Hand-over note, customer visit: toy brand, sells only through its own web shop

They want a remote-controlled humanoid toy robot, 26 cm tall, for children from six. It should appear to walk, with its arms swinging, and turn, dance, talk and light its eyes. It obeys their existing infrared handset (38 kHz) and must also react to a hand moved 5 to 10 cm in front of its chest. Children will pose the arms and put accessories of up to 20 g in each hand.

Volume is 200,000 a year. With arms down it must fit their mailer insert, 180 mm wide and 90 mm deep, and weigh no more than 450 g. It runs indoors on smooth floors at 0.15 m/s or more, and must not fall over when it starts or stops, even with both hands full.

Their transport approval covers one 3.7 V rechargeable lithium cell. They want 20 minutes of play at up to 3.5 W, and a full charge within three hours from their Micro-USB lead.

Returns are their worry. Most come from broken limbs and from toys damaged in the post. It ships ready to play and must survive a parcel drop from 0.8 m. A forced arm must give way, not break. A foot must take 20 N from any side while the body is held, and nothing may come off at a straight pull of 70 N. EN 71-1, ASTM F963 and EN 62115 apply, and the battery must be out of reach without a tool.

Cost aim: 9 dollars ex works, without handset and packing.

The maker is a plastic toy moulder that also fits its own circuit boards. Its tools open and shut in one direction; it accepts a side-moving core on one or two small pieces at most. Assembly is by hand, with screwdrivers and small presses, and there is no welding equipment.

---

**What the brief asks in numbers**

I size at 450 g, which is 4.4 N. Four cases govern:

- Driving: half the weight on each foot, with a grip of about 0.7.
- Stopping with both arms forward and 20 g in each hand.
- 20 N at the sole with the body held. With the hip 140 mm above the floor and the sole at 3 mm, the hip sees 20 N × 137 mm = 2.7 N·m.
- An arm held out level with 20 g in the hand. 20 g at 87 mm gives 17 mN·m and an arm of about 22 g adds 10. The shoulder axis is tilted 19°, so it sees about 25 mN·m.

**Appearing to walk for 9 dollars**

| Choice | Options | Decision |
|---|---|---|
| Steps | Lifting the feet: the weight must move 34 mm over one foot, 4.4 N × 34 mm = 150 mN·m at each roll joint, with at least four actuators | Loses on cost |
| | Rigid legs on wheels | Cheapest, but no stride |
| | Powered wheels in each foot, free hips | Chosen: two motors drive, steer and stride |
| Level soles | One stiff leg from hip to sole: at 15° of swing one wheel of a 51 mm wheelbase lifts 13 mm | Loses |
| | Thigh and a parallel link | Chosen |
| Arm swing | Two more motors with drivers | Loses on cost |
| | Cranks rocked by the stride | Chosen |
| Arm hold | Plain friction, which drifts with wear and grease | Loses |
| | Toothed detent | Chosen |

One foot rolls ahead of the other and the legs swing. No foot leaves the floor.

**Two wheels in a foot**

Each foot has two driven 20 mm wheels, 51 mm apart. Driving only one would leave half the foot's weight without traction. A 130-size motor lies across the ankle. Gears of module 0.5 (9:22, 10:28, 10:28, 10:26) give 50:1, and an idler passes the drive to each axle.

- Speed: 9,000 rpm / 50 = 180 rpm, or 0.19 m/s.
- Torque needed: the tyres slip at 2.2 N × 0.7 × 10 mm = 15 mN·m per foot, or 13 at the estimated 380 g.
- Torque available: 0.75 mN·m × 50 × 0.7 = 26 mN·m, and 38 at the driver's current limit.

The tyres therefore slip before the motor stalls. Axles and gears run on plain bearings. The wheels carry only 1.1 N each at 180 rpm, but the first gear turns at about 3,700 rpm on its pin, and its wear is to be tested.

**Hips, links and the cross bar**

Each thigh has a hollow shaft, 11 mm across, in an 8.2 mm long bearing in the pelvis. Sideways, 2.7 N·m over a section modulus of about 120 mm³ gives 23 MPa, against roughly 40 at yield for ABS. The shaft's root has only a 0.35 mm chamfer, a notch that about doubles the stress, so it needs a larger radius before the moulds are released. The motor leads pass through the shaft.

The link runs 12 mm behind the thigh's pivots, on 4 mm steel pins. With 20 N fore and aft at the sole and the hip on its stop, the link carries 20 × 90 / 11.6 = 155 N. A plastic upper pin of that size would see 80 MPa in bending, so both are steel.

A moulded bar turns on an upright spindle in the pelvis. Its lower balls sit in cranks on the hip shafts, 8 mm above the axis, so one leg goes back as the other comes forward. Its upper balls rock the arm cranks about 18° each way for 15° at the hip.

**Arms that give way in their swing**

The arm hangs on its crank through a 20-tooth wheel and a plastic spring. I estimate that it clicks over at 30 to 50 mN·m, just above the 25 needed. The crank's fork would leave its ball only at about 150, so an arm forced round in its swing slips first. Elbows, wrists, knuckles and neck are held by small rubber pads, the lift by friction that the shoulder's screw sets.

**Not tipping at start and stop**

The centre of mass is estimated at 111 mm, midway between the axles. A wheel lifts at 9.8 × 25.5 / 111 = 2.25 m/s², and at about 0.8 with laden arms forward. The controller must spread each start and stop over at least 0.4 s, with 0.7 m/s² at most.

**One receiver for handset and hand**

The handset already requires a 38 kHz receiver. Two infrared emitters, 9.5 mm to either side of it, fire in turn, and the order of the echoes gives the hand's direction. A black shroud clamped between board and chest keeps their light from the receiver inside the toy.

**Cell and wiring**

Left alone, motors, speech and eyes would peak at 1.4 A, or 5.2 W. The controller must therefore ration them, by the motors' shunts and the cell's voltage: 1.5 W for each motor, 0.15 W for itself and the infrared parts, and 0.35 W for speech and eyes while both motors run, 3.5 W in all. At 1.5 W a motor still gives the 26 mN·m above, more than the tyres can hold, so the starts are not slowed. Speech is quieter and the eyes are dimmer while the robot drives.

3.5 W for 20 minutes takes 1.2 Wh, or 315 mAh. I choose 600 mAh, for ageing and for a draw of about 1 A. The cell lies on a foam pad that gives as it swells, behind a screwed cover. The charger is set to 280 mA.

Motor leads run through hip, thigh and knee; speaker and eye leads run through the neck's 9.6 mm bore. Motors and cell, supply, speaker and eyes each have their own type of plug.

**Materials and tools at 200,000 a year**

This volume pays for moulds throughout. Shells part along their seams so that the tools open and shut in one direction; only the back handle needs a side core.

| Pieces | Material | Process and what it asks |
|---|---|---|
| Shells, limbs, hands, gearboxes, wheels | ABS | Injection moulded; main shell walls 1.6 mm, drafted |
| Red trims | ABS | Moulded in colour, no masking |
| Ears | ABS | Moulded, sprayed silver |
| Visor, sensor panes | PC | Moulded in polished steel |
| Links, cross bar, cranks, shoulder axles, detent blades, most gears | Acetal | Moulded; low friction, springy |
| First gears, idlers, detent wheels | PA6 | Moulded; run against acetal |
| Tyres, friction pads | TPE | Moulded |
| Link pins, gear pins, axles | C10C steel, nickel-plated | Cold headed, knurls rolled |
| Boards | FR4 | Reflowed |
| Cell pad | Foam | Die-cut |

One stage gear serves twice in each gearbox. That saves a tool but leaves one acetal-on-acetal mesh, which relies on grease. Four copies of one moulding make both upper arms.

Bought in: motors, cell, 23 mm speaker, connectors, USB socket, power key and 53 tapping screws.

**Building and opening it**

1. Build the gearboxes, pressing pins and wheels to fixed stops.
2. Close each thigh round its link, then the shin round gearbox and thigh.
3. Hang the legs on the pelvis halves and close these round the cross bar.
4. Build arms and head.
5. Lay the chest face down with its board, then lay in legs, arms and head.
6. Plug in the leads, connect the cell last, and close the back with three screws.

The same three screws give access to the main and charge boards; two more free the cell's cover, and with the back off, the head's own two give access to the eye board. The supply lead has a loop, so the back can be laid open before it is unplugged.

**Check against the brief**

| Target | Verdict |
|---|---|
| 26 cm tall; 180 × 90 mm | Met: 260 mm; about 160 × 80 with arms down and legs level. At full stride the feet span 104 mm, so the insert must keep them level |
| Stride, arm swing, turns, dance, speech, eyes | Drives, linkage, speaker and eye board provided; to be tested with the firmware |
| One 3.7 V lithium cell | Met: one of 600 mAh |
| 450 g | Estimated 380 g; to be weighed |
| 0.15 m/s | 0.19 at 3.7 V, less as the cell runs down; to be tested |
| 3.5 W | To be tested: 0.9 A × 3.7 V = 3.3 W running, and the controller's ration, once written, must hold peaks to 2 × 1.5 + 0.15 + 0.35 = 3.5 W. The peaks must be measured before delivery, and the speech heard while the robot drives |
| 20 minutes | 600 / 900 h = 40 minutes from a new cell; to be tested |
| Charge in three hours | 600 / 280 = 2.1 h plus the final taper; to be tested |
| Hand at 5 to 10 cm; handset | To be tested |
| No fall at start or stop | To be tested; 0.7 against 0.8 m/s² is thin, and depends on firmware, whose ramps must be lengthened to widen it |
| 20 g in each hand | To be tested; 25 against 30 mN·m is thin, and a stiffer detent spring must widen it. The lift's friction must hold 27, still to be worked out |
| Forced arm gives way | Missed at lift and elbow: only the swing has a detent that slips, still to be tested, while lift and elbow end on fixed stops. Before the moulds are released, these must be made to yield before the arm breaks, at a torque still to be worked out and tried on sample arms; shoulder and elbow may grow |
| 20 N at a foot | To be tested once the hip shaft's root is rounded; 23 MPa there without the notch, and about 52 in the leg link, against about 65 at yield |
| 70 N pull | To be tested; the finger eyes may yield at about 60 N, though they should open only at about 130; their 2 mm walls must grow until they bear 70 N without yielding |
| Parcel drop, standards | To be tested |
| Ready to play | Ships assembled, with its cell connected; the charge it leaves with is still to be agreed with the buyer |
| Battery behind a tool | Met: screwed back and cover |
| 9 dollars | Not costed, which must be done before moulds are ordered; served by two motors, mechanical arm swing, shared mouldings and colour without masking |

The changes required above are not yet in the model: its hip shafts still have the small chamfer at the root, its detent springs and finger eyes are not yet strengthened, its arms still have fixed stops at lift and elbow, and its supply notes still allow the 1.4 A peak and ramps of 0.4 s.

Trade-offs I accept:

- Running play in the linkage lets the body sway by up to about 4°, which the start and stop ramps must allow for.
- A push or a door sill will topple the robot.
- The two motor plugs can be swapped, which only the walking test shows.
- 53 screws take labour, but suit a shop without welding.

design.py (build123d, millimetres) builds the pieces and their assembly, and ends with product, the parts list, where each made piece names the folder of its shop programs. Its other words: bodies: what moves as one, the first standing still; joins: how the copies of a body hold; joints: a tree, each at 0 in the pose drawn; stops: copies that meet at the end of a range; loops: pins that close a linkage; couples: gears, screws, belts and cables; followers: pushed along until they touch; rolls: how it runs on the floor; cables: drawn only; order: each copy with the way it comes from, and how far; show: about six seconds of the product at work; along: threaded on before the wire is fixed; bends: pressed aside as the other moves; yearly: how many are made in a year; spec: the ratings, loads, sizes and flows of such a product; drives: what moves each axis; tools: tool points with their payload. Part 1 of 4:

FILE: design.py
"""Gesture-sensing toy robot. It faces +y; its right hand is at +x."""
import math
from functools import cache

from build123d import *


# ---------------------------------------------------------------- axes
WALL = 1.6
DRAFT, RIB_DRAFT = 1.5, 0.7
SHUT_OFF = 3.5                               # the lean of a window's edge, along which the core shuts on the cavity
CORNER_R, SMALL_R = WALL / 2, 0.6            # inside corners between walls, and between thin ones
PLAY = 0.25                                  # running clearance between mouldings
CLOSE = 0.2                                  # the same in the stride linkage, where play lets the body sway
HIP_Z, THIGH_L = 140, 47
KNEE_Z = HIP_Z - THIGH_L
STRIDE = 15                                  # hip swing each way
LINK_X, LINK_Y, LINK_W = 26.3, -12, 6
SEAM_X, SEAM_LEAN = 34, 0.065                # the leg seam at the floor, and its lean per mm of height
SOLE_Z = 3
SHOULDER_X, SHOULDER_Z, SHOULDER_TILT = 41.3, 205.5, 19
UPPER_ARM_L, FOREARM_L = 32, 36
KNUCKLE_X, KNUCKLE_Z = 3, -23
NECK_Z = 218
ARM_POSE = {1: -9, -1: 9}                    # right and left: one click of the detent apart
LIFT_POSE = {1: 2.5, -1: -1}
LIFT_MIN, LIFT_MAX = -1, 65
ELBOW_MAX = 57
ELBOW_POSE = {1: 22, -1: 4}
WRIST_POSE, FINGER_POSE = 15, 10

# ---------------------------------------------------------------- outer forms
# An outline is a list of corners (a, b, blend); the symmetric ones are given by their right half.
# A row is (b, a0, a1, height at a0, height at a1, bevel at a0, bevel at a1, drop at a0, drop at a1).
HEAD = [(12.4, 218.4, 2), (17.3, 225, 4), (20.8, 238, 6), (19.3, 248.5, 4), (14.6, 255, 4), (7, 258.7, 3)]
HEAD_FLATS = [(16.3, 212, 0), (19.8, 265, 0)]
HEAD_REAR = dict(height=21.5, apex=(0, 239), full=2.3)
HEAD_FRONT = dict(height=23.5, apex=(0, 233), full=2.7)
CREST = [(2.6, 226.6, 1), (7, 242, 3), (12, 255.5, 2), (12.6, 263, 0)]
CREST_GROOVE = [(1.2, 248, 0.8), (4.6, 264, 0)]
CREST_FRONT = [(5, 248, 1.5), (12, 255.5, 2), (12.6, 263, 0)]
CREST_HIGH = 1.5
HEAD_SLOTS = [(0, 244.6, 10.4), (0, 240, 8), (0, 235.2, 5.6), (-10, 241.9, 6.8), (10, 241.9, 6.8), (-9.2, 237.2, 7.8), (9.2, 237.2, 7.8)]
SLOT_W = 2.4
EAR_X, EAR_Z, EAR_D, EAR_TILT = 17.8, 233, 18, 4

TORSO = [(22.7, 154, 0.6), (22.7, 163, 1), (26.7, 169, 2), (29.7, 176, 1), (31.7, 177.2, 0.8), (34.1, 190.6, 2), (26.3, 213.3, 1), (22, 214.6, 1.5), (15.5, NECK_Z, 1.5)]
BACK = [(140, 24, 16.9, 9, 5), (154, 26.5, 18, 11, 8), (163, 25.5, 17.6, 10, 8), (172.5, 31.5, 18.2, 12, 8), (183.5, 35.5, 21.2, 10, 10),
        (191, 36, 21.3, 10.5, 10), (203, 32.5, 20.6, 9.5, 8), (213, 29, 18.4, 9, 6), (224, 26, 14.5, 9, 5)]  # z, half width, depth, bevel, drop
BACK_CREASE = 183.5
CHEST = [(140, 24, 21.2, 12, 7), (154, 26.5, 22, 14, 10), (163, 25.5, 21.8, 12, 10), (172, 31.5, 24, 14, 11), (183, 35.5, 26.3, 16, 13),
         (191, 36, 26.8, 16, 13), (203, 32.5, 25.6, 13, 11), (213, 29, 21.5, 11, 8), (221, 26, 15.5, 10, 6)]
BACK_PLATE = [(19.3, 172.4, 1), (25.5, 179, 3), (28.6, 187, 3), (25, 204, 4), (22.6, 212.6, 1.5), (13.8, 220.7, 2), (5, 221.1, 2)]
BACK_HEX = [(9.6, 187.6, 0.5), (15.3, 195.8, 0.5), (9.6, 203.8, 0.5)]
SPINE_HEX = [(4.9, 166.2, 0.5), (7.4, 172.4, 0.5), (4.3, 181.7, 0.5)]
LUMBAR = [(7.8, 156.4, 0.5), (12.2, 160, 0.5), (9, 162.6, 0.5)]
WAIST_PLATE = [(15.6, 158.6, 0), (22.1, 156.6, 0), (22.1, 162.4, 0.3), (19.4, 162.4, 0.5)]
FLANK_PLATE = [(23, 191.4, 0), (32.6, 191.4, 0.5), (27.5, 206.4, 0.5), (23, 206.4, 0)]
BELT = [(10, 142.7, 0.6), (16.8, 153.4, 0.4), (24.9, 154.3, 0.5), (24.6, 157.9, 0.5), (15.6, 160, 0.5), (9, 150, 0.5)]
ACCENT = [(12.2, 166.4, 0.8), (17, 164.4, 2), (24.4, 163.2, 0.5), (28.1, 168.6, 2), (31, 175.4, 0.4), (28.6, 175.4, 0.4), (22.8, 170.6, 0.4), (19, 171.6, 0.5), (14.8, 171.6, 0.6)]
BREAST = [(7, 171, 1), (9, 182, 1), (23, 181, 2), (27, 190, 2), (21, 210, 2), (13, 212, 1), (9, 206, 1)]
BREAST_PANEL = [(11, 186, 1), (16.5, 193, 1), (11, 202, 1)]
LOUVRES = [(7.7, 196.4), (9.4, 194.4), (11.1, 192.4)]
LOUVRE_L, LOUVRE_W, LOUVRE_SLANT = 8, 1.3, 54
HANDLE_Z, HANDLE_X, HANDLE_SEAT = 207.3, 13.2, 18
HANDLE_REACH, HANDLE_RISE, HANDLE_DROP, HANDLE_R = 13, 10, 0.3, 2.7

PELVIS = [(125.3, -4, 8, 5.5, 5.5, 3, 3, 2, 2), (127, -9, 13, 9.5, 9.5, 5, 5, 4, 4), (132, -13.5, 17.5, 16.3, 16.3, 6, 8, 6, 8),
          (139, -15.7, 19.7, 17.2, 17.2, 3, 5, 3.5, 7), (146, -16, 20, 17.2, 17.2, 2.5, 4, 3, 6), (153.8, -16, 20, 17.2, 17.2, 2.5, 4, 3, 6)]
BADGE_HIGH = 1

SHOULDER = [(-10.8, -13.6, 1), (-8.6, -15, 1), (4.7, -11.2, 4), (10.7, -7.4, 1.2), (12.4, 0.5, 3), (11.7, 8.6, 2), (4, 12.2, 3), (-10.8, 14, 1)]
SHOULDER_FORM = dict(height=14, apex=(-5, -0.5), full=3.8)
SHOULDER_STEP = 0.45
SHOULDER_PLATES = [[(-9.2, -11.4, 0.8), (8, -6, 1), (9.6, 1.5, 2), (8.8, 7, 1.2), (-9.2, 11, 0.8)], [(-8.2, -8.8, 0.8), (5.6, -4.4, 1), (6.8, 1.5, 2), (6.2, 5.2, 1.2), (-8.2, 8.4, 0.8)]]
SHOULDER_FIN = [(-10.2, 11, 0), (6.6, 9.6, 0), (6.6, 11.4, 0.4), (3.4, 14.5, 0.8), (-10.2, 14, 0.5)]

BICEP = [(-28.8, -10.5, 10.5, 10.4, 10.4, 2, 2, 2, 2), (-23, -10.6, 10.6, 10.3, 10.3, 2, 2, 2, 2), (-17.4, -9.8, 9.8, 9.6, 9.6, 2, 2, 2, 2)]
BICEP_BEVELS = [(8.6, -29.3, 0), (12, -25.9, 0), (12, -20.9, 0), (8, -16.9, 0)]
FOREARM = {1: [(-FOREARM_L + 0.2, -7.5, 7.5, 7.2, 7.2, 3, 3, 3, 3), (-27, -10, 10, 10.3, 10.3, 3.5, 3.5, 3.5, 3.5), (-16, -11.6, 11.6, 11.8, 11.8, 3.5, 3.5, 3.5, 3.5),
               (-9, -11.4, 11.4, 11.3, 11.3, 3, 3, 3, 3), (-3.3, -10.4, 10.4, 10.2, 10.2, 2.5, 2.5, 2.5, 2.5)]}
FOREARM[-1] = [(*r[:3], h, h, *r[5:]) for r, h in zip(FOREARM[1], (7, 7.7, 11, 11.5, 10.2))]
HAND_BACK = [(-21.5, -10.8, 10.8, 5.2, 5.2, 2.5, 2.5, 2.2, 2.2), (-17, -11.2, 11.2, 7.4, 7.4, 3, 3, 3, 3), (-12, -11.3, 11.3, 8.2, 8.2, 4, 4, 4, 4),
             (-5, -9.8, 9.8, 6.4, 6.4, 4, 4, 3.2, 3.2), (-0.3, -7.4, 7.4, 4, 4, 3, 3, 2, 2)]
PALM = [(-21.5, -10.8, 10.8, 3, 3, 2, 2, 1.2, 1.2), (-17, -11.2, 11.2, 3.2, 3.2, 2, 2, 1.3, 1.3), (-12, -11.3, 11.3, 4.6, 4.6, 3, 3, 2.4, 2.4),
        (-5, -9.8, 9.8, 8, 8, 3, 3, 3.5, 3.5), (-0.3, -7.4, 7.4, 8, 8, 2.5, 2.5, 3, 3)]
HAND_PLATE = [(-1.4, -0.8, 1), (16, -0.8, 0), (16, -11.4, 0), (2.4, -14, 1), (-3.8, -7, 2)]
FINGER = [(3.3, 0, 0), (3.1, -4.8, 1.6), (-8, -5.2, 4), (-15.6, -3, 3), (-16.4, 0, 0), (-16, 2.6, 2), (-9, 1.6, 2), (-3.2, 1.4, 0.6), (-1.4, 3.2, 1), (1.4, 3.2, 1), (3.2, 1.4, 0.6)]
THUMB_BALL, THUMB_HALF = (-10, -3.2, 4.2), 2.4  # x, z, radius
THUMB = [((-10.7, -4.4), (-12.9, -11.4), 1.9, 2.8), ((-12.8, -10.4), (-12.2, -14.8), 1.9, 2.4), ((-12.6, -13.8), (-9.5, -17), 1.8, 1.6), ((-10.4, -16.3), (-7.2, -17.9), 1.45, 0.9)]  # from, to, radii

THIGH = [(-10.5, 101.8, 0.6), (-6.5, 101.4, 0.8), (-3.5, 102.7, 1.2), (3.5, 102.7, 2), (8.4, 99, 2), (9.9, 93.6, 0.6), (22, 93.6, 1.2),
         (20, 122, 10), (16, 143, 5), (9, 152, 4), (-6, 152, 3), (-13, 146, 3), (-13.3, 130, 5)]
THIGH_INNER = [*THIGH[:10], (-7.6, 152, 1), (-7.6, 131.5, 0.6), (-13.3, 131.5, 0.6)]  # cut back for the rear hip shaft
THIGH_SIDE = {1: [(91, -12, 24, 12.8, 12.8, 3, 5, 3, 4.5), (104, -12.2, 23.4, 12.8, 12.8, 3, 5, 3, 4.5),
                  (148, -15.2, 18.4, 9.7, 9.7, 4.5, 7, 2.8, 4.5), (153, -15.2, 17, 4.6, 4.6, 3, 5, 1.2, 1.6)],
              -1: [(91, -12, 24, 15.8, 15.8, 4.5, 5, 5.5, 5), (104, -12, 23, 15.8, 15.8, 4.5, 5, 5.5, 5), (116, -13.4, 22, 14.8, 14.8, 5.5, 6, 5.5, 6), (124.5, -14.2, 21, 13.4, 13.4, 9, 12, 6, 7),
                   (130, -14.6, 20, 7.7, 7.7, 2, 4, 1, 2.4), (141, -14.8, 18.4, 7, 7, 2, 4, 1, 2.4), (153, -14.8, 15, 6.2, 6.2, 2, 4, 1, 2.4)]}
TRIM = [(-8.4, 107.6, 2), (-3, 104.6, 2), (10, 105.5, 4), (14, 114, 3), (12, 135, 6), (6, 147.4, 3), (-5, 147.4, 2.5), (-9.8, 142, 3)]
TRIM_HIGH, TRIM_GROOVES = 3.5, [(-1.5, 110, 21), (-1.5, 114, 21), (-1.5, 118, 21), (-5, 136, 12)]  # y, z, length
SHIN = [(25, -26, 15, 17.6, 17.6, 4, 5, 4, 5), (39.5, -29.8, 19, 19.5, 19.5, 4, 5, 4.2, 5), (48, -29.5, 19.5, 20.5, 20.5, 4, 5, 4.5, 5), (57, -27, 19.6, 19.5, 19.5, 4, 5, 4.2, 5),
        (71, -20.4, 20.5, 16.1, 16.1, 3.5, 4.5, 3.2, 4.5), (80, -16, 21.5, 15.7, 15.7, 3.2, 4.5, 3, 4.5), (87, -13.4, 22, 15.2, 15.2, 3, 4.5, 3, 4)]
FOOT = [(1.5, -33, 40, 18.6, 19.6, 8, 12, 7, 11), (6.5, -34.7, 42.7, 20.9, 21.6, 8, 13, 8, 12), (14, -34.5, 42.3, 21.2, 21.6, 8, 13, 8, 12), (21, -33.7, 39, 21.4, 21, 8, 13, 8, 12),
        (27, -32.6, 31, 21.3, 19.4, 8, 11, 8, 10), (31.5, -31.8, 21.5, 20.1, 17, 7, 9, 7, 8), (36, -30.5, 14, 18.2, 14.5, 6, 7, 6, 6)]
INNER_WIDER = 1.1                            # of shin and foot
FOOT_WALL = {1: 0.85, -1: 1.45}              # in walls: thin beside the gearbox, stout under the screws and axle bearings
BAND_TOP = [(-40, 19.4, 0), (-32, 26.8, 0.3), (-27, 26, 1.5), (-21, 20.5, 2), (7, 20.5, 2), (12, 24, 2), (19, 25, 2), (27.5, 34, 0)]
BAND_HIGH, BUMPER_HIGH = 0.6, 1.3
HEEL_TAB = [(-42, 6, 0), (-30, 6, 0), (-30, 16.6, 0), (-34.4, 16.6, 0), (-42, 9.6, 0)]
BUMPER_TOP = [(-40, 8.2, 0), (-34.6, 12.8, 0.2), (9, 12.6, 1.5), (14, 18.4, 2), (23, 19.6, 2), (34, 31, 0)]
KNEE_BLOCK = [(-19, 98.4, 0.6), (-19.4, 88, 4), (-15, 79, 0), (-4, 79, 0), (-4, 98.4, 0)]
KNEE_D, KNEE_H = 18, 17.1
ANKLE_Y, ANKLE_Z, ANKLE_D = -9, 36, 23
ANKLE_H = {1: 23.2, -1: 24.8}
ANKLE_FLUTES = 6                             # round the rim of the outer disc

# ---------------------------------------------------------------- fastenings
SCREW_D, SMALL_D = 2.2, 2                    # tapping screws of the shells, and of boards, head and arms
PILOT = {SCREW_D: 1.75, SMALL_D: 1.6}
WELL = {SCREW_D: 4.7, SMALL_D: 4.2}
SPIGOT, FLOOR = 1.2, 1.4                     # a boss enters its mate so far; the floor under a screw's head
HEAD_SCREWS = [(0, 255.7, 7.5), (0, 221.6, 14)]  # a, b, height that the pilot hole reaches
TORSO_SCREWS = [(18.5, 211.7, 17), (-18.5, 211.7, 17)]
BELT_SCREW, BELT_MEET = (0, 151.3, 13), 5.5
PELVIS_SCREWS = [(12, 158.2, 9.5), (7.5, 131.5, 11)]
THIGH_SCREWS = [(8.2, 147.1, 7), (6, 115, 10)]
SHIN_SCREWS = [(-25.6, 30, 14), (26, 24, 12), (12, 62, 15), (11, 76, 13)]
FOREARM_SCREW, HAND_SCREW = (0, -17, 9.5), (0, -8.5, 5.6)
ACCENT_PEGS, TRIM_PEGS = [(15.8, 168.4), (20.6, 167.4)], [(0, 110), (-1, 139)]
PEG_D, GLUE = 2.4, 0.1                       # play of a cemented peg
ABS_PRESS, POM_PRESS = 0.02, 0.06            # on steel of 2 mm, as much as each bears, and twice that on 4 mm; a knurl carries the load
TYRE_STRETCH = 0.03
# A rubber pad of 70 Shore A presses with about 8 N in neck, elbows, wrists and knuckles
PAD_D, PAD_TIP, PAD_L, PAD_SQUEEZE = 3.4, 2.6, 4, 0.7
PAD_SEAT = PAD_L - PAD_SQUEEZE
LEAD = 0.3                                   # lead-in chamfer

# ---------------------------------------------------------------- inside of head and torso
NECK_D, NECK_BORE, NECK_TURN = 12.4, 9.6, 30
COLLAR_R, COLLAR_Z, COLLAR_T = 8, 214.5, 3
LUG_HALF, LUG_REACH = 2.5, 14                # the neck's stop
VISOR = [(5.5, 230.6, 3), (12.4, 235, 2.5), (13.6, 244.6, 1.5), (5, 245.4, 2)]
EYE_X, EYE_Z, EYE_SCREWS = 6, 239, [(0, 227.2), (0, 249)]
DOT_D, DOT_PITCH = 2, (3, 3.2)               # each eye has three by three dots, and each dot its lamp
EYE_DOTS = [(s * (EYE_X + i * DOT_PITCH[0]), EYE_Z + k * DOT_PITCH[1]) for s in (-1, 1) for i in (-1, 0, 1) for k in (-1, 0, 1)]
VISOR_RIM, EYE_BOARD_H = 12, 7.2
EYE_BOARD = (-11, 11, 224.5, 251.7)
SPEAKER_D, SPEAKER_Z, SPEAKER_H = 23, 238.5, 11
BOARD_T, BOARD_R = 1.2, 1
JST = {"PH": (2, 1.95, 4.5, 6, 8), "ZH": (1.5, 1.5, 3.5, 4.5, 5.6)}  # pitch; the header's end past its outer pin, its width and height; height with the plug in
# On each board every job has a plug of its own series or number of ways. The middle one of three stays empty, so that a two-way plug forced in closes no circuit
POWER_JST, SUPPLY_JST, SPEAKER_JST, EYE_JST = ("PH", 2), ("PH", 3), ("ZH", 2), ("ZH", 3)  # the first for the motors and the cell
MAIN_PLUGS = [(8.6, 173.5, POWER_JST), (-8.6, 173.5, POWER_JST), (7, 201, SPEAKER_JST), (-7, 201, EYE_JST), (-1, 186, SUPPLY_JST)]
CHARGE_PLUGS, EYE_PLUG = [(-5.6, 195.6, SUPPLY_JST), (-9, 203.4, POWER_JST)], (-6.6, 229.5, EYE_JST)
MAIN_BOARD, MAIN_H = (-20, 20, 169.5, 208), 14.6
MAIN_SCREWS = [(x, z) for x in (-16, 16) for z in (173.5, 204)]
CHARGE_BOARD, CHARGE_H, CHARGE_CUT = (-25, 5, 192.4, 207), 13.2, 2.7  # its outer edge slants past the shoulder's bearing
CHARGE_SCREWS = [(-13.4, 196), (1.4, 203)]
USB_X, USB_Z, USB_HIGH, LAMP_Z = -20.4, 200.9, 7.4, 194.6
USB_MOUTH = [(2.7, -0.925, 0), (3.45, -0.175, 0), (3.45, 0.925, 0)]  # USB Micro-B, 6.9 by 1.85
USB_FLARE = (8, 2.9)
SENSOR_Z, EMITTER_X, EMITTER_D, RECEIVER_D = 193, 9.5, 6.6, 9.2  # over the shroud's tubes
SENSORS = [(-EMITTER_X, EMITTER_D), (0, RECEIVER_D), (EMITTER_X, EMITTER_D)]
SENSOR_H, SHROUD, SHROUD_T, TUBE_L = 24.4, (13.2, 5), 1.1, 3.5  # the shroud's roof; its half length and half width
WINDOW_T, WINDOW_SEAT = 1, 2.1
GATE_FLAT = 0.5                              # off a window's rim: room in the seat for the gate's vestige
BUTTON_Z, BUTTON_D, BUTTON_H = 177, 7, 22.6
KEY_HIGH, KEY_TRAVEL, BUTTON_FREE = 5, 0.3, 0.4  # the button's free travel takes up the scatter of shell, board and key
CELL_L, CELL_W, CELL_T = 42, 25, 6           # 602540 pack: the pouch of 40, and its protection board at the left end
CELL_Z, CELL_H, CELL_TILT = 178.4, 8, 12     # the middle of its front; it leans with the back, away from the yoke
POCKET = (22, -13.5, 12.5)                   # half length; bottom and top from CELL_Z
FOAM, FOAM_R, FOAM_FITTED = (38, 20, 1.5), 2, 1  # the pad behind it gives as the pouch swells
COVER = [(18, -14.7, 1), (23.4, -7.5, 1), (23.4, -0.5, 1), (20.6, 4, 1), (20.6, 13.7, 1)]
COVER_T, COVER_LIP, COVER_SCREWS, COVER_SEAT = 1.2, 3.4, [(25.2, 176.8), (-25.2, 176.8)], (6.4, 8)

# ---------------------------------------------------------------- stride linkage
HIP_D, HIP_BOSS_D, HIP_CUP_D = 11, 14, 17    # the thigh's shaft, the pelvis's bearing round it, and the cup in the thigh that takes this
HIP_BEARING, HIP_CUP_X = (12.7, 20.9), 23.1  # from and to, along x; the back of the cup
HIP_DRAFT = 0.8                              # shaft and bore taper alike
HIP_SCREWS = [(2.9, 1), (-2.9, 1)]           # in the shaft's end, from its axis
HIP_BORE, HIP_BORE_Z = 3.6, -2.3             # for the motor's leads
HIP_CORE = (3, 2.5)                          # a blind hole that evens the shaft's wall: above its axis, across
STOP_R, STOP_D = 11, 4                       # the thigh's stop boss, ahead of the hip
CRANK_T = SPIGOT + FLOOR
CRANK_X = HIP_BEARING[0] - CLOSE / 2 - CRANK_T
HIP_BALL_R, HIP_BALL_D, ARM_BALL_D = 8, 5, 3.6
LINK_PIN_D, LINK_POST_D, HIP_PIN_L, KNEE_PIN_L = 4, 6.3, 24, 18  # the link turns on steel pins
HIP_PIN_TIP, HIP_PIN_TAPER = 3.6, (2.8, 17.6)  # the hip's pin tapers with the draft of its deep hole, to a knurled tip: across; from, to
HIP_PIN_X, KNEE_PIN_X = LINK_X + LINK_W / 2 - HIP_PIN_L, 37.2  # the floors that they are pressed down to
LINK = [(-3.8, 3.8, 3.4), (-3.8, -2, 1.6), (1.4, -5.2, 1), (3.6, -10, 1), (3.6, -37, 1), (-3.8, -43.6, 1.8), (-3.8, -50.8, 3.4), (3.4, -50.8, 3), (5, -44, 1), (8.4, -38, 2), (8.4, -7, 3), (3.8, 3.8, 3)]
TONGUE = [(-7.4, 106, 0), (-8.4, 92, 3), (-4, 84.6, 3), (15.4, 83.4, 2), (17.8, 93, 4), (16.4, 106, 0)]
TONGUE_H, TRUNNION_D = 9.4, 5.6
PELVIS_TOP, SPINDLE_D, SPINDLE_FOOT, FOOT_PIN_D = 162, 5, 127.6, 4
CROTCH = [(4, 120, 0), (16, 120, 0), (16, 132, 0), (4, 126.5, 0)]  # fills the pelvis's floor to its wall
PELVIS_NECK = (-12, 16, 12)                  # back, front, half width
AXLE_D, JOURNAL_D, KEY = 12, 8, 5            # shoulder axle
AXLE_FLANGE = (14.4, 12.4)                   # its long sides key it in the housing
ARM_CRANK_U, ARM_CRANK_T, ARM_BALL_R = -20.7, 2.4, 16.5  # u runs outward along the shoulder axis
DETENT_U, DETENT_W = -23.7, 2.8
DETENT_TEETH, DETENT_TIP, DETENT_ROOT = 20, 7.5, 7.05  # it clicks over at about 40 mN m, well before the fork can leave its ball
BLADE_R, BLADE_T, BLADE_U = 8, 1.6, DETENT_U + 0.3
BEARING_U, BLADE_PEG_R = -16.7, 11.2
BEARING_HALF, BEARING_T, BEARING_WEB = 8, 1.3, 1  # the inner bearing takes a pull on the arm; two webs tie it to the chest's side
ARM_RANGE = {1: [-155, 163], -1: [-161, 139]}  # from the pose until the forearm meets the head; no stop loads the linkage
ARM_SWING_IN = 45                            # about its ball, as an arm is fitted
EYE_R, EYE_HALF, ARM_NECK_D, LIFT_PIN_D = 7.2, 6.1, 12, 4.4
ARM_PIN = (7.6, -20.4)
ELBOW_R, ELBOW_HALF, ELBOW_PIN_D, ELBOW_PAD_R = 7, 5.1, 4.4, 4.6
CHEEK = ELBOW_HALF + 0.15
WRIST_D, WRIST_PAD_Z = 5.4, 6.6
KNUCKLE_PIN_D, DRUM_R, FINGERS_HALF = 3, 3.4, 8.4
KNUCKLE_EYE_D, KNUCKLE_EYE_Y = 7.2, 11       # the split eyes behind the fingers' knobs: across, and their outer faces
FINGER_RANGE = [-21, 46]                     # shut on the thumb, and open
THUMB_Y, THUMB_Z, THUMB_PEG = 4, -3.8, (1.8, 2.1, -1.2)  # half width, half height, end

# ---------------------------------------------------------------- wheel drive
GEAR_X, GEAR_Y = 34, 1.3
WHEEL_D, WHEEL_W, RIM_D, WHEELBASE = 20, 9.2, 16, 51
MODULE, SHIFT, BACKLASH = 0.5, 0.3, 0.06
MOTOR_TEETH, PINION_TEETH, FIRST_TEETH, STAGE_TEETH, IDLER_TEETH, AXLE_TEETH = 9, 10, 22, 28, 37, 26
RATIO = FIRST_TEETH / MOTOR_TEETH * (STAGE_TEETH / PINION_TEETH) ** 2 * AXLE_TEETH / PINION_TEETH
GEAR_W, PIN_D, PIN_L, AXLE_L, AXLE_END = 2, 2, 9, 20, 11.5
PIN_CHAMFER, COLLAR_CHAMFER = 0.1, 0.2       # the first of a pin's diameter
GEAR_BORE, RIM_RELIEF = PIN_D + 0.15, 0.3    # the relief keeps a stage gear's rim off its neighbours at full end play
GATE_R, GATE_D, DIMPLE = 3.3, 0.7, 0.4       # three pin gates on a gear's face, each sunk in a dimple
GATE_GROOVE = (1.6, 0.3)                     # in the lid, where a gear's gates pass: width of its floor, depth
MOTOR_D, MOTOR_FLATS, MOTOR_L, MOTOR_TAIL, MOTOR_NOSE, MOTOR_SHAFT = 20.1, 15.1, 25, 2.3, 6.15, 9.4  # size 130
MOTOR_EDGE = 0.8                             # the radius of the drawn can's edges
CASE_X, CASE_T, LID_X, LID_TOP = 4.9, 1.2, 8.5, 14.1
THRUST_LAND = (5.6, 0.15)                    # across, high: it keeps a gear's teeth off the radius round the case's floor
LAYER = [6.3, 8.5, 10.7]
PINION_X, PINION_W, PINION_CAP_D = 8, 3, 3.5
PINION_BORE_L = CASE_X + MOTOR_SHAFT - PINION_X  # its cap stops on the end of the motor's shaft
AXLE_COLLAR = (WHEEL_W / 2, LAYER[0], 3.4)   # from, to, across: wheel and gear are pressed against its faces
WHEEL_WELL_D = 21.6                          # the tyre measures 20.4 once it is stretched on its rim
AXLE_Z, IDLER_Y = WHEEL_D / 2, 11
IDLER_Z = AXLE_Z + math.sqrt((MODULE * (IDLER_TEETH + AXLE_TEETH) / 2) ** 2 - (WHEELBASE / 2 - IDLER_Y) ** 2)
THIRD_Z = IDLER_Z + math.sqrt((MODULE * (IDLER_TEETH + PINION_TEETH) / 2) ** 2 - IDLER_Y ** 2)
SECOND_Z = THIRD_Z + MODULE * (STAGE_TEETH + PINION_TEETH) / 2
FIRST_Z = SECOND_Z + MODULE * (STAGE_TEETH + PINION_TEETH) / 2
MOTOR_Z = FIRST_Z + MODULE * (FIRST_TEETH + MOTOR_TEETH) / 2
AXLES, IDLERS = [(s * WHEELBASE / 2, AXLE_Z) for s in (-1, 1)], [(s * IDLER_Y, IDLER_Z) for s in (-1, 1)]
THIRD, SECOND, FIRST, MOTOR = [(0, z) for z in (THIRD_Z, SECOND_Z, FIRST_Z, MOTOR_Z)]
GEAR_PINS = [*IDLERS, THIRD, SECOND, FIRST]
PIN_FLOORS = [3.2, 3.2, 3.8, 4.4, 5.8]        # of their blind holes in the case
GEARBOX = [(18.2, 5, 1), (21.9, 1.4, 2), (29.1, 1.4, 2.4), (34.1, 6.4, 2.4), (34.1, 13.6, 2.4), (29.1, 18.6, 2), (22, 18.7, 1), (20.2, 23.5, 2), (14.3, 27.3, 1.2), (11.6, 27.4, 0.8), (11.6, 56.2, 2.5)]
GEAR_TOWER = [(4, 11.2, 2), (9.1, 16.4, 2), (9.3, 42, 3), (4.4, 52, 2.5)]
LID_SCREWS, GEARBOX_SCREWS = [(0, 8.4), (-11.5, 35.5), (11.5, 35.5)], [(-18.4, 27.6), (18.4, 27.6)]


# ---------------------------------------------------------------- shaping helpers
def tan(degrees):
    return math.tan(math.radians(degrees))


def polar(radius, degrees):
    return radius * math.cos(math.radians(degrees)), radius * math.sin(math.radians(degrees))


def frame(a, b, h, origin=(0, 0, 0)):
    """Places a point of a moulding: a and b run along its parting, h is the way its cavity leaves."""
    return lambda u, v, w=0: Vector(origin) + Vector(a) * u + Vector(b) * v + Vector(h) * w


X, Y, Z = Vector(1, 0, 0), Vector(0, 1, 0), Vector(0, 0, 1)
REAR, FRONT = frame(X, Z, -Y), frame(X, Z, Y)
FACE = {-1: REAR, 1: FRONT}
SIDE = {s: frame(Y, Z, X * s) for s in (1, -1)}
LEG = {s: frame(Y, Z - X * SEAM_LEAN, X * s, (SEAM_X, 0, 0)) for s in (1, -1)}
HAND = {s: frame(Y, Z, X * s, (KNUCKLE_X, 0, 0)) for s in (1, -1)}
FLAT = {s: frame(X, Y, Z * s) for s in (1, -1)}
LEANING = frame(X, Z - Y * tan(CELL_TILT), -Y, (0, -CELL_H, CELL_Z))  # on the cell's front


def seam(z):
    return SEAM_X - SEAM_LEAN * z


def both(half):
    """A symmetric outline from its right half."""
    return [*half, *flipped(half)]


def flipped(points):
    return [(-a, b, r) for a, b, r in reversed(points)]


def oblong(a0, a1, b0, b1, blend=0):
    return [(a0, b0, blend), (a1, b0, blend), (a1, b1, blend), (a0, b1, blend)]


def ring_of(points):
    return zip([points[-1], *points], points, [*points[1:], points[0]])


def inset(points, by):
    """The outline moved inward."""
    way = math.copysign(1, sum(p[0] * q[1] - q[0] * p[1] for _, p, q in ring_of(points)))
    out = []
    for o, p, q in ring_of(points):
        d, e = (Vector(p[:2]) - Vector(o[:2])).normalized(), (Vector(q[:2]) - Vector(p[:2])).normalized()
        move = Z.cross(d + e) * (way * by / (1 + d.dot(e)))
        out.append((p[0] + move.X, p[1] + move.Y, p[2] and max(p[2] - move.dot(e), 0.3 * p[2])))
    return out


def blended(points, least=1.4):
    """The outline with its tight corners eased, so that a fillet can run round them."""
    return [(a, b, max(blend, least)) for a, b, blend in points]


def outline(points, at, h):
    """Straight sides with blended corners."""
    corners = []
    for o, p, q in ring_of(points):
        c = at(*p[:2], h)
        start, end = (c + (n - c) * min(p[2] / (n - c).length, 0.47) for n in (at(*o[:2], h), at(*q[:2], h)))
        corners.append((start, c, end))
    edges = []
    for (_, corner, following), p in zip(ring_of(corners), points):
        edges += [Edge.make_bezier(*corner)] if p[2] else []
        edges.append(Edge.make_line(corner[2], following[0]))
    return Wire(edges)


def stepped(points, at, levels):
    """The outline drawn through levels of (height, inset)."""
    return Solid.make_loft([outline(inset(points, by), at, h) for h, by in levels], ruled=True)


def prism(points, at, h0, h1, draft=DRAFT, true_at=None):
    """The outline drawn from h0 to h1, narrowing by the draft. It has its given size at true_at, or at h0."""
    true_at = h0 if true_at is None else true_at
    return stepped(points, at, [(h, (h - true_at) * tan(draft) * math.copysign(1, h1 - h0)) for h in (h0, h1)])


def peg(at, a, b, h0, h1, d, draft=RIB_DRAFT):
    """A round boss or hole, d across at h0 and narrowing toward h1."""
    place = Plane(at(a, b, h0), z_dir=at(a, b, h1) - at(a, b, h0))
    place = Plane(place.origin, x_dir=place.x_dir * 0.8 + place.y_dir * 0.6, z_dir=place.z_dir)
    if not draft:
        return Solid.make_cylinder(d / 2, abs(h1 - h0), place)
    return Solid.make_cone(d / 2, d / 2 - abs(h1 - h0) * tan(draft), abs(h1 - h0), place)


def stud(at, a, b, h0, h1, d, draft=0.55):
    """A peg with a lead-in at its free end, h1."""
    plain = peg(at, a, b, h0, h1, d, draft)
    return plain.chamfer(LEAD, None, [plain.edges().filter_by(GeomType.CIRCLE).sort_by_distance(at(a, b, h1))[0]])


def mouth(at, a, b, h, d, inward=1):
    """The cutter for the lead-in of a hole that opens at h."""
    return peg(at, a, b, h - LEAD * inward, h + (LEAD + 0.1) * inward, d + 4 * LEAD, 45)


def rod(start, end, d):
    return Solid.make_cylinder(d / 2, (Vector(end) - Vector(start)).length, Plane(start, z_dir=Vector(end) - Vector(start)))


def behind(at, h=0):
    """All that lies short of height h."""
    return prism(oblong(-150, 150, -150, 350), at, h, h - 100, 0)


def sharp(part, at, above=0.5):
    """The edges at which a part's faces meet at an angle, from this height up."""
    level, sides = Plane(at(0, 0, above), z_dir=(at(1, 0) - at(0, 0)).cross(at(0, 1) - at(0, 0))), {}
    for face in part.faces():
        for edge in face.edges():
            sides.setdefault(edge, []).append(face.normal_at(edge @ 0.5))
    beyond = lambda edge: (edge @ 0.5 - level.origin).dot(level.z_dir) * (at(0, 0, 1) - at(0, 0)).dot(level.z_dir) > 0
    return ShapeList(edge for edge, normals in sides.items() if beyond(edge) and normals[0].get_angle(normals[-1]) > 20)


def hollow(points, at, h0, h1, draft, radius, true_at=None):
    """The cutter of a pocket that is drawn like a prism, and rounded where its walls meet its floor at h1."""
    with BuildPart() as cutter:
        add(prism(blended(points, 1.75 * radius), at, h0, h1, draft, true_at))
        fillet(cutter.faces().sort_by(Axis(at(0, 0, h0), at(0, 0, h1) - at(0, 0, h0)))[-1].edges(), radius)
    return cutter.part


def curve(controls):
    spans = len(controls) - 3
    return Edge.make_bspline(controls, [0] * 3 + [k / spans for k in range(spans + 1)] + [1] * 3, 3)


def even(rows, count):
    """Rows at even steps, on curves that pass through the given ones and never overshoot them."""
    steps = [math.hypot(b[0] - a[0], max(abs(v - u) for u, v in zip(a[1:5], b[1:5]))) for a, b in zip(rows, rows[1:])]
    rates = [[(v - u) / h for u, v in zip(a, b)] for a, b, h in zip(rows, rows[1:], steps)]
    slopes = [rates[0], *([2 * p * q / (p + q) if p * q > 0 else 0 for p, q in zip(a, b)] for a, b in zip(rates, rates[1:])), rates[-1]]
    out = []
    for i in range(count):
        s, k = i * sum(steps) / (count - 1), 0
        while k < len(steps) - 1 and s > steps[k]:
            s, k = s - steps[k], k + 1
        t, h = s / steps[k], steps[k]
        out.append([(1 + 2 * t) * (1 - t) ** 2 * a + t * (1 - t) ** 2 * h * p + t * t * (3 - 2 * t) * b + t * t * (t - 1) * h * q
                    for a, b, p, q in zip(rows[k], rows[k + 1], slopes[k], slopes[k + 1])])
    return out


def body(rows, at, wall=0.0, soft=(0.2, 0.2), crown=0.0, creases=(), ends=(1, 1), under=1.0):
    """Half of a limb, lofted through bevelled sections and reaching 'under' past its parting. With wall: the room inside, or a relief if negative."""
    def moved(k):
        row, before, after = rows[k], rows[max(k - 1, 0)], rows[min(k + 1, len(rows) - 1)]
        thick = [wall * min(math.hypot(1, (after[i] - before[i]) / (after[0] - before[0])), 2.2) for i in range(1, 5)]
        b = row[0] + wall * (ends[0] * (k == 0) - ends[1] * (k == len(rows) - 1))
        return (b, row[1] + thick[0], row[2] - thick[1], row[3] - thick[2], row[4] - thick[3], *(max(c - 0.55 * wall, 0.4 * c) for c in row[5:]))

    def section(b, a0, a1, h0, h1, c0, c1, d0, d1):
        lean, tilt = tan(2), tan(DRAFT) * (1 - 2 * (b - laid[0][0]) / (laid[-1][0] - laid[0][0]))
        corners = [Vector(p) for p in ((a0 - under * lean, -under), (a0 + (h0 - d0) * lean, h0 - d0), (a0 + c0 + h0 * lean, h0),
                                       (a1 - c1 - h1 * lean, h1), (a1 - (h1 - d1) * lean, h1 - d1), (a1 + under * lean, -under))]
        blends = [0, soft[0] * (c0 + d0), soft[0] * (c0 + d0), soft[1] * (c1 + d1), soft[1] * (c1 + d1), 0]
        controls = [corners[0]]
        for k in range(5):
            p, q = corners[k], corners[k + 1]
            rise = Vector(0, crown * (k == 2))
            shares = [0.42 * math.tanh(blends[i] / (q - p).length / 0.42) for i in (k, k + 1)]
            controls += [p + (q - p) * t + rise for t in ((0.33, 0.67) if rise.Y else (shares[0] or 0.3, 1 - (shares[1] or 0.3)))] + [q]
        points = [at(c.X, b + tilt * c.Y, c.Y) for c in controls]
        return Wire([curve(points), Edge.make_line(points[-1], points[0])])

    laid = [moved(k) for k in range(len(rows))]
    breaks = [0, *(k for k, row in enumerate(rows) if row[0] in creases), len(rows) - 1]
    runs = [[section(*row) for row in even(laid[i:j + 1], 2 if j == i + 1 else 2 * (j - i) + 2)] for i, j in zip(breaks, breaks[1:])]
    if len(runs) == 1:
        return Solid.make_loft(runs[0])
    skin = [face for run in runs for face in Shell.make_loft(run).faces()]
    return Solid(Shell([*skin, Face(runs[0][0]), Face(runs[-1][-1])])).fix()


def pillow(points, at, height, apex, full, wall=0.0, under=1.0):
    """A dome on an outline, lofted through contours that close in on the apex. full: 2 is round, 4 nearly square."""
    points, height = inset(points, wall), height - wall
    controls = []
    for _, p, q in ring_of(points):
        a, b = Vector(p[:2]), Vector(q[:2])
        controls += [a, *(a + (b - a) * t for t in (min(1.6 * p[2] / (b - a).length, 0.34), 1 - min(1.6 * q[2] / (b - a).length, 0.34)))]
    half, middle = 3 * (len(points) // 2), lambda k: (controls[k + 1] + controls[k + 2]) / 2
    sides = [middle(0), *controls[2:half + 2], middle(half)], [middle(half), *controls[half + 2:], *controls[:2], middle(0)]

    def contour(turn):
        reach = (abs(math.cos(turn)) ** full + abs(math.sin(turn)) ** full) ** (-1 / full)
        h = height * reach * math.sin(turn)
        size = reach * math.cos(turn) * (1 - 0.04 * h / height)
        return Wire([curve([at(apex[0] + (c.X - apex[0]) * size, apex[1] + (c.Y - apex[1]) * size, h) for c in side]) for side in sides])

    first, last, count = -under / height, math.radians(83), 10
    return Solid.make_loft([contour(first + (last - first) * k / (count - 1)) for k in range(count)])


def across(rows):
    """Rows of a symmetric body from (b, half width, height, bevel, drop)."""
    return [(b, -w, w, h, h, c, c, d, d) for b, w, h, c, d in rows]


def slot(a, b, length, width, slant=0):
    """The outline of a slot with round ends."""
    (c, s), l, w = polar(1, slant), length / 2, width / 2
    return [(a + u * c - v * s, b + u * s + v * c, w) for u, v in ((-l, -w), (l, -w), (l, w), (-l, w))]


def tubes(at, places, d):
    """The tubes round screw wells."""
    return [peg(at, a, b, -6, 34, WELL[d] + 2.1, -RIB_DRAFT) for a, b, *_ in places]


def wells(at, places, d, meet=SPIGOT, floor=FLOOR):
    """What a tube is bored with: the socket for the other half's boss, the screw's clearance, and its well."""
    return [hole for a, b, *_ in places for hole in (peg(at, a, b, meet, -3, 2 * d + 0.1, -RIB_DRAFT), mouth(at, a, b, meet - SPIGOT, 2 * d + 0.1),
                                                     peg(at, a, b, meet - 1, meet + floor + 1, d + 0.2, 0), peg(at, a, b, meet + floor, 40, WELL[d], -0.6))]


def bosses(at, places, d, start=-6):
    return [peg(at, a, b, start, 34, 2 * d - 0.1 * (start < 0), -0.6) for a, b, *_ in places]


def spigots(at, places, d, meet=SPIGOT):
    return [stud(at, a, b, 0.6, -meet, 2 * d - 0.16) for a, b, *_ in places]


def pilots(at, places, d, start=-SPIGOT):
    return [peg(at, a, b, start - 1, reach, PILOT[d], 0.55) for a, b, reach in places]


def pad_boss(at, a, b, h):
    return peg(at, a, b, h, 30, PAD_D + 2.2, -0.6)


def pad_pocket(at, a, b, face):
    """The pocket of a friction pad that bears on a face at this height."""
    return peg(at, a, b, face + PAD_SEAT, face - 0.5, PAD_D + 0.02, -0.55)


def standing(at, a, b, h):
    """The place of a part that stands on a moulding's level h, its z the way h runs."""
    return Plane(at(a, b, h), x_dir=at(1, 0, 0) - at(0, 0, 0), z_dir=at(0, 0, 1) - at(0, 0, 0)).location


def hanging(at, a, b, h):
    return standing(at, a, b, h) * Rot(180, 0, 0)


def involute(teeth, shift):
    """The face of a spur gear with 20 degree teeth, the first of them on +x."""
    pitch = MODULE * teeth / 2
    base, tip, root = pitch * math.cos(math.radians(20)), pitch + MODULE * (min(shift, 0.2) + 1), pitch + MODULE * (shift - 1.25)
    roll = lambda r: math.tan(math.acos(min(base / r, 1))) - math.acos(min(base / r, 1))
    half = lambda r: math.degrees((MODULE * (math.pi / 2 + 2 * shift * tan(20)) - BACKLASH) / (2 * pitch) + roll(pitch) - roll(r))
    foot, edges = max(base, root), []
    for turn in (360 * k / teeth for k in range(teeth)):
        spot = lambda r, way, ahead=0: polar(r, turn + ahead + way * half(r))
        for way in (-1, 1):
            edges.append(Edge.make_three_point_arc(spot(foot, way), spot((foot + tip) / 2, way), spot(tip, way)))
            edges += [Edge.make_line(spot(root, way), spot(foot, way))] if foot > root else []
        edges += [Edge.make_line(spot(tip, -1), spot(tip, 1)), Edge.make_line(spot(root, 1), spot(root, -1, 360 / teeth))]
    return Face(Wire(edges))


def mirrored(part):
    with BuildPart() as left:
        add(part)
        mirror(about=Plane.YZ, mode=Mode.REPLACE)
    return left.part


# ---------------------------------------------------------------- skins, half by half
@cache
def head_dome(side, wall=0.0):
    return pillow(both(HEAD), FACE[side], **(HEAD_FRONT if side > 0 else HEAD_REAR), wall=wall, under=1.5 + wall / 3)


@cache
def head_form(side, wall=0.0):
    return head_dome(side, wall) & prism(inset(both(HEAD_FLATS), wall), FACE[side], -4, 30, 7, true_at=0)


def head_skin(side):
    at = FACE[side]
    with BuildPart() as skin:
        add(head_dome(side, -CREST_HIGH) & prism(both(CREST_FRONT if side > 0 else CREST), at, -0.5, 27, 2))
        add(prism(both(CREST_GROOVE), at, 27, -2, 2, true_at=10) - head_dome(side, -0.6), mode=Mode.SUBTRACT)
        add(head_form(side))
    return skin.part


@cache
def torso_roof(side, wall=0.0):
    return body(across(CHEST if side > 0 else BACK), FACE[side], wall, soft=(0.22, 0.22), crown=0.8 * (side > 0), creases=(BACK_CREASE,), ends=(0, 0), under=4 + wall / 2)


@cache
def torso_form(side, wall=0.0):
    return prism(inset(both(TORSO), wall), FACE[side], -1 - wall / 2, 32, true_at=0) & torso_roof(side, wall)


def relief(points, side, high, bevel=25):
    """A raised panel on the torso."""
    h = 18.5
    return prism(points, FACE[side], h - 3, h + 2, bevel, true_at=h) & torso_roof(side, -high)


def recess(points, side, floor, bevel=12):
    """The cutter of a sunk panel; its floor stands so high over the torso's form."""
    h = (22.4 if points[0][1] > 180 else 20) if side < 0 else 27.5
    return prism(points, FACE[side], h + 4, h - 4, bevel, true_at=h) - torso_roof(side, -floor)


def neck_pocket(grow=0.0):
    """Room for the head in front of the collar."""
    plan = both([(17.6, 3, 0), (16.6, -6.8, 3), (8.2, -15.3, 4)])
    return prism(inset(plan, -grow), frame(X, Y - Z * 0.012, Z), NECK_Z - grow, NECK_Z + 8, -8)


def belt_gap(side, grow=0.0):
    """Room for the pelvis behind the belt's tab."""
    at, depth = FACE[side], (16.3 if side < 0 else 20.3) + grow
    return prism(inset(oblong(-17.9, 17.9, 135, 160), -grow), at, -2, depth, SHUT_OFF, true_at=16) & prism(oblong(-25, 25, 125, 153.95 + grow), at, -3, 25, 0.6, true_at=16)


def torso_skin(side):
    at = FACE[side]
    with BuildPart() as skin:
        add(torso_form(side))
        add(prism(both(BELT), at, -0.5, 30, 0.8) & torso_roof(side, -1.3))
        add(prism(oblong(-12.4, 12.4, 148.6, 156.4), at, 12, 30, 0.8) & torso_roof(side, -0.25))
        add(belt_gap(side), mode=Mode.SUBTRACT)
        if side < 0:
            add(stepped(both(BACK_PLATE), at, [(-0.7, -0.7), (18.5, -0.3), (24, 1.9)]) & torso_roof(side, -1.3))
            add(relief(both(LUMBAR), side, 0.9))
            add([prism(shape, at, 6, 24, 1.5) & torso_roof(side, -0.55) for plate in (WAIST_PLATE, FLANK_PLATE) for shape in (plate, flipped(plate))])
            louvres = [prism(slot(s * x, z, LOUVRE_L, LOUVRE_W + 0.6, s * LOUVRE_SLANT), at, 20.5, 23.4, 9) for x, z in LOUVRES for s in (1, -1)]
            add([recess(both(BACK_HEX), side, 0.5, 25).cut(*louvres), recess(both(SPINE_HEX), side, -0.5, 20)], mode=Mode.SUBTRACT)
            add(neck_pocket(), mode=Mode.SUBTRACT)
        else:
            add(prism(both(BREAST), at, 14, 31, 6, true_at=25) & torso_roof(side, -1))
            add(recess(both(BREAST_PANEL), side, 0.2, 20), mode=Mode.SUBTRACT)
    return skin.part


@cache
def pelvis_form(wall=0.0):
    return body(PELVIS, SIDE[1], wall, soft=(0.3, 0.3), under=1 + wall / 2)


@cache
def shoulder_form(side, wall=0.0):
    return pillow(SHOULDER, FACE[side], **SHOULDER_FORM, wall=wall, under=1.5 + wall / 3)


def shoulder_skin(side):
    at = FACE[side]
    with BuildPart() as skin:
        add(shoulder_form(side))
        for k, plate in enumerate(SHOULDER_PLATES):
            add(stepped(plate, at, [(5, -0.2), (12, 0), (16, 0.8)]) & shoulder_form(side, -SHOULDER_STEP * (k + 1)))
        add(prism(SHOULDER_FIN, at, -0.5, 4.5, 5, true_at=0))
    return skin.part

@cache
def forearm_form(side, wall=0.0):
    return body(FOREARM[side], SIDE[side], wall, soft=(0.25, 0.25), crown=0.3, under=1 + wall / 2)


@cache
def hand_form(side, wall=0.0):
    return body(HAND_BACK if side > 0 else PALM, HAND[side], wall, soft=(0.35, 0.35), crown=0.3, under=1.5 + wall / 2)


@cache
def thigh_roof(side, wall=0.0, rows=None):
    rows = rows or THIGH_SIDE[side]
    return body(rows, LEG[side], wall, soft=(0.15, 0.25), creases=(rows[1][0], 124.5, 130, 148), ends=(0, 0), under=4 + wall / 2)


@cache
def thigh_form(side, wall=0.0):
    return prism(inset(THIGH if side > 0 else THIGH_INNER, wall), LEG[side], -1 - wall / 2, 19, true_at=0) & thigh_roof(side, wall)


@cache
def shin_form(side, wall=0.0):
    rows = [(*r[:3], r[3] + INNER_WIDER * (side < 0), r[4] + INNER_WIDER * (side < 0), *r[5:]) for r in SHIN]
    return body(rows, LEG[side], wall, soft=(0.17, 0.25), crown=0.2, ends=(0, 1), under=1 + wall / 2)


@cache
def foot_form(side, wall=0.0):
    rows = [(*r[:3], r[3] + INNER_WIDER * (side < 0), r[4] + 2 * INNER_WIDER * (side < 0), *r[5:]) for r in FOOT]
    return body(rows, LEG[side], wall, soft=(0.2, 0.5), crown=0.4, ends=(0, 1), under=2.6 + wall / 2)


def calf_step(side, wall=0.0):
    return prism(inset([(-35, 20, 0), (-19, 20, 0), (-19, 38.9, 0), (-28.4, 38.9, 0), (-35, 43, 0)], -wall), LEG[side], 30, -5, 1, true_at=0)


def shin_skin(side):
    at = LEG[side]
    with BuildPart() as skin:
        add(shin_form(side))
        add(calf_step(side), mode=Mode.SUBTRACT)
        add(prism(oblong(-28, -15, 30, 44), at, -1.3, 14.2))
        add(foot_form(side))
        add(prism([*BAND_TOP, (50, 34, 0), (50, 0, 0), (-40, 0, 0)], at, -0.6, 30, 1) & foot_form(side, -BAND_HIGH))
        tab = stepped(HEEL_TAB, at, [(-0.2, 0), (7.5, 0.15), (11, 4)])
        add((prism([*BUMPER_TOP, (52, 31, 0), (52, -1, 0), (-40, -1, 0)], at, -0.3, 30, 1) + tab) & foot_form(side, -BUMPER_HIGH))
        add(stepped(KNEE_BLOCK, at, [(-0.8, 0), (10.2, 0.25), (11.4, 1)]))
        add([disc(at, 0, KNEE_Z, TONGUE_H + 0.4, KNEE_H, KNEE_D), ankle_disc(side)])
        add(prism(oblong(-60, 60, -10, SOLE_Z), at, 32, -5, 0.6, true_at=0), mode=Mode.SUBTRACT)
    return skin.part


def disc(at, a, b, h0, h1, d):
    """A pivot cap with a rounded edge and a sunk ring."""
    r, high = d / 2, h1 - h0
    with BuildPart() as cap:
        with BuildSketch(Plane.XZ) as half:
            Polygon((0, 0), (r, 0), (r - 0.08 * high, high), (0.68 * r, high), (0.6 * r, high - 0.7), (0.4 * r, high - 0.7), (0.32 * r, high), (0, high), align=None)
            fillet(half.vertices().group_by(Axis.Y)[-1].sort_by(Axis.X)[-1], 1.4)
        revolve(axis=Axis.Z)
    return standing(at, a, b, h0) * Rot(0, 0, 37) * cap.part


def ankle_disc(side):
    at, top, r = LEG[side], ANKLE_H[side], ANKLE_D / 2
    rim = lambda turn, radius, h: at(ANKLE_Y + polar(radius, turn)[0], ANKLE_Z + polar(radius, turn)[1], h)
    with BuildPart() as cap:
        add(disc(at, ANKLE_Y, ANKLE_Z, 14, top, ANKLE_D + 1))
        if side > 0:
            add([rod(rim(turn, r + 0.9, 13), rim(turn, r, top + 1), 1.6) for turn in range(30, 360, 360 // ANKLE_FLUTES)], mode=Mode.SUBTRACT)
    return cap.part


def shoulder_place(side):
    return Pos(side * SHOULDER_X, 0, SHOULDER_Z) * Rot(0, -side * SHOULDER_TILT, 0)


def arm_place(side):
    return shoulder_place(side) * Rot(ARM_POSE[side], 0, 0)


def lift_place(side):
    return arm_place(side) * Rot(0, -side * LIFT_POSE[side], 0)


def elbow_place(side):
    return lift_place(side) * Pos(0, 0, -UPPER_ARM_L) * Rot(ELBOW_POSE[side], 0, 0)


def wrist_place(side):
    return elbow_place(side) * Pos(0, 0, -FOREARM_L) * Rot(0, 0, side * WRIST_POSE)


def turned(side):
    """The pieces that both sides share are turned half round for the left."""
    return Rot(0, 0, 90 - 90 * side)


def knuckle_place(side):
    return wrist_place(side) * turned(side) * Pos(KNUCKLE_X, 0, KNUCKLE_Z) * Rot(0, -FINGER_POSE, 0)


# ---------------------------------------------------------------- head
def ear_place(side):
    return turned(side) * Pos(EAR_X, 0, EAR_Z) * Rot(0, 90 + EAR_TILT, 0)


def head_ports(grow=0.0):
    """The half holes in the head's seam: the neck's bore and the ears' stems."""
    return [rod((0, 0, 212), (0, 0, 223), NECK_BORE + 2 * grow), *(ear_place(s) * rod((0, 0, -2.4), (0, 0, 1), 3.6 + 2 * grow) for s in (1, -1))]


def neck():
    with BuildPart() as collar:
        with BuildSketch(Plane.YZ):
            low, high = COLLAR_Z - COLLAR_T / 2, COLLAR_Z + COLLAR_T / 2
            Polygon((0, low - 0.4), (COLLAR_R, low), (COLLAR_R, high), (NECK_D / 2, high + 0.1), (NECK_D / 2, 219.6), (0, 219.6), align=None)
        revolve(axis=Axis.Z)
    return Rot(0, 0, 90) * collar.part


def head_shell(side, posts, holes, studs=()):
    at = FACE[side]
    pads = [ear_place(s) * (rod((0, 0, -5), (0, 0, 1), EAR_D - 0.8) & prism(oblong(-12, 12, -7, 0), frame(X, Z, Y * side * s), -1.2, 12, 0.6, true_at=0)) for s in (1, -1)]
    with BuildPart() as shell:
        add(head_skin(side))
        add([neck(), *pads, peg(at, *HEAD_SCREWS[1][:2], -1.1, 11.6, 6.3)])
        with BuildPart(mode=Mode.SUBTRACT):
            add(head_form(side, WALL))
            add(head_ports())
            add(posts, mode=Mode.SUBTRACT)
        add(behind(at), mode=Mode.SUBTRACT)
        if studs:
            add(studs)
        add(holes, mode=Mode.SUBTRACT)
    return shell.part


@cache
def make_rear_head():
    seats = [peg(REAR, x, SPEAKER_Z + z, SPEAKER_H - 2.4, 25, 3.8, -RIB_DRAFT) for x, z in (polar(SPEAKER_D / 2, a) for a in (50, 130, 230, 310))]
    posts = [*(seat - peg(REAR, 0, SPEAKER_Z, SPEAKER_H, 5, SPEAKER_D + 0.2, -1) for seat in seats), *(peg(REAR, a, b, -6, 34, 6.2, -RIB_DRAFT) for a, b, _ in HEAD_SCREWS)]
    slots = [prism(slot(x, z, length, SLOT_W), REAR, 26, 13, 1, true_at=19) for x, z, length in HEAD_SLOTS]
    return head_shell(-1, posts, [*wells(REAR, HEAD_SCREWS, SMALL_D), *slots, peg(REAR, 0, 230, 15, 26, 2.8, -1)])


@cache
def make_front_head():
    posts = [*bosses(FRONT, HEAD_SCREWS, SMALL_D), *bosses(FRONT, EYE_SCREWS, SMALL_D, VISOR_RIM)]
    stop = prism(oblong(-LUG_HALF, LUG_HALF, COLLAR_Z - 1.35, COLLAR_Z + 1.35), FRONT, 6, LUG_REACH, 0.6)
    holes = [*pilots(FRONT, HEAD_SCREWS, SMALL_D), *pilots(FRONT, [(*p, EYE_BOARD_H + 10.6) for p in EYE_SCREWS], SMALL_D, VISOR_RIM), prism(both(VISOR), FRONT, 28, 14, 1, true_at=14)]
    return head_shell(1, posts, holes, [*spigots(FRONT, HEAD_SCREWS, SMALL_D), stop])


@cache
def make_visor():
    edge, rim = inset(both(VISOR), 0.1), VISOR_RIM - 1.2
    with BuildPart() as room:
        add(prism(blended(inset(edge, 1.3)), FRONT, rim - 1, 27, RIB_DRAFT) & head_dome(1, 1.7))
        fillet(sharp(room.part, FRONT, rim), SMALL_R)
    with BuildPart() as visor:
        add(prism(edge, FRONT, rim, 27, RIB_DRAFT) & head_dome(1, 0.3))
        add(prism(oblong(-2.6, 2.6, EYE_SCREWS[0][1] - 2.6, EYE_SCREWS[1][1] + 2.6, 2), FRONT, rim, VISOR_RIM, 0))
        add(room.part, mode=Mode.SUBTRACT)
        add([peg(FRONT, x, z, rim - 1, VISOR_RIM + 1, 2.2, 0) for x, z in EYE_SCREWS], mode=Mode.SUBTRACT)
    return visor.part


@cache
def make_eye_mask():
    low, high = EYE_SCREWS[0][1], EYE_SCREWS[1][1]
    with BuildPart() as mask:
        with BuildSketch(Plane.XZ.offset(1.2 - VISOR_RIM)):
            with Locations((0, EYE_Z)):
                RectangleRounded(25, 15, 2)
            with Locations((0, (low + high) / 2)):
                SlotOverall(high - low + 5, 4.2, rotation=90)
            with Locations(*EYE_DOTS):
                Circle(DOT_D / 2, mode=Mode.SUBTRACT)
        extrude(amount=1.2)
        add([peg(FRONT, x, z, VISOR_RIM - 2.4, EYE_BOARD_H + BOARD_T, 4.1, 0) for x, z in EYE_SCREWS])
        add([peg(FRONT, x, z, 0, VISOR_RIM, 2.2, 0) for x, z in EYE_SCREWS], mode=Mode.SUBTRACT)
    return mask.part


@cache
def make_ear():
    r = EAR_D / 2
    with BuildPart() as ear:
        with BuildSketch(Plane.XZ):
            Polygon((0, -3.9), (3.2, -3.7), (3.2, -2.6), (1.7, -2.5), (1.7, 0.02), (r, 0.22), (r - 0.3, 1.5), (r - 1.2, 2.1), (6, 2.4), (5.7, 3.3), (4.4, 3.6), (0, 3.9), align=None)
        revolve(axis=Axis.Z)
    return ear.part


# ---------------------------------------------------------------- torso
def shoulder_frame(side, face):
    """On a torso shell: a runs outward along the shoulder axis, b up the chest's side."""
    (c, s) = polar(1, SHOULDER_TILT)
    return frame((side * c, 0, s), (-side * s, 0, c), Y * face, (side * SHOULDER_X, 0, SHOULDER_Z))


def torso_ports(side, grow=0.0):
    """The openings in the torso's seam: neck, shoulder bearings, and the pelvis."""
    back, front, half = PELVIS_NECK
    waist = prism(oblong(-half - 0.2 - grow, half + 0.2 + grow, 150, 158), FACE[side], -2, (front if side > 0 else -back) + 0.2 + grow, 0.6)
    bores = [rod(shoulder_frame(s, side)(-19, 0), shoulder_frame(s, side)(-9, 0), AXLE_D + PLAY + 2 * grow) for s in (1, -1)]
    return [rod((0, 0, 213), (0, 0, 220), NECK_D + PLAY + 2 * grow), waist, *bores]


def torso_room(side):
    with BuildPart() as room:
        add(prism(blended(inset(both(TORSO), WALL)), FACE[side], -1 - WALL / 2, 32, true_at=0) & torso_roof(side, WALL))
        fillet(sharp(room.part, FACE[side]), CORNER_R)
    return room.part
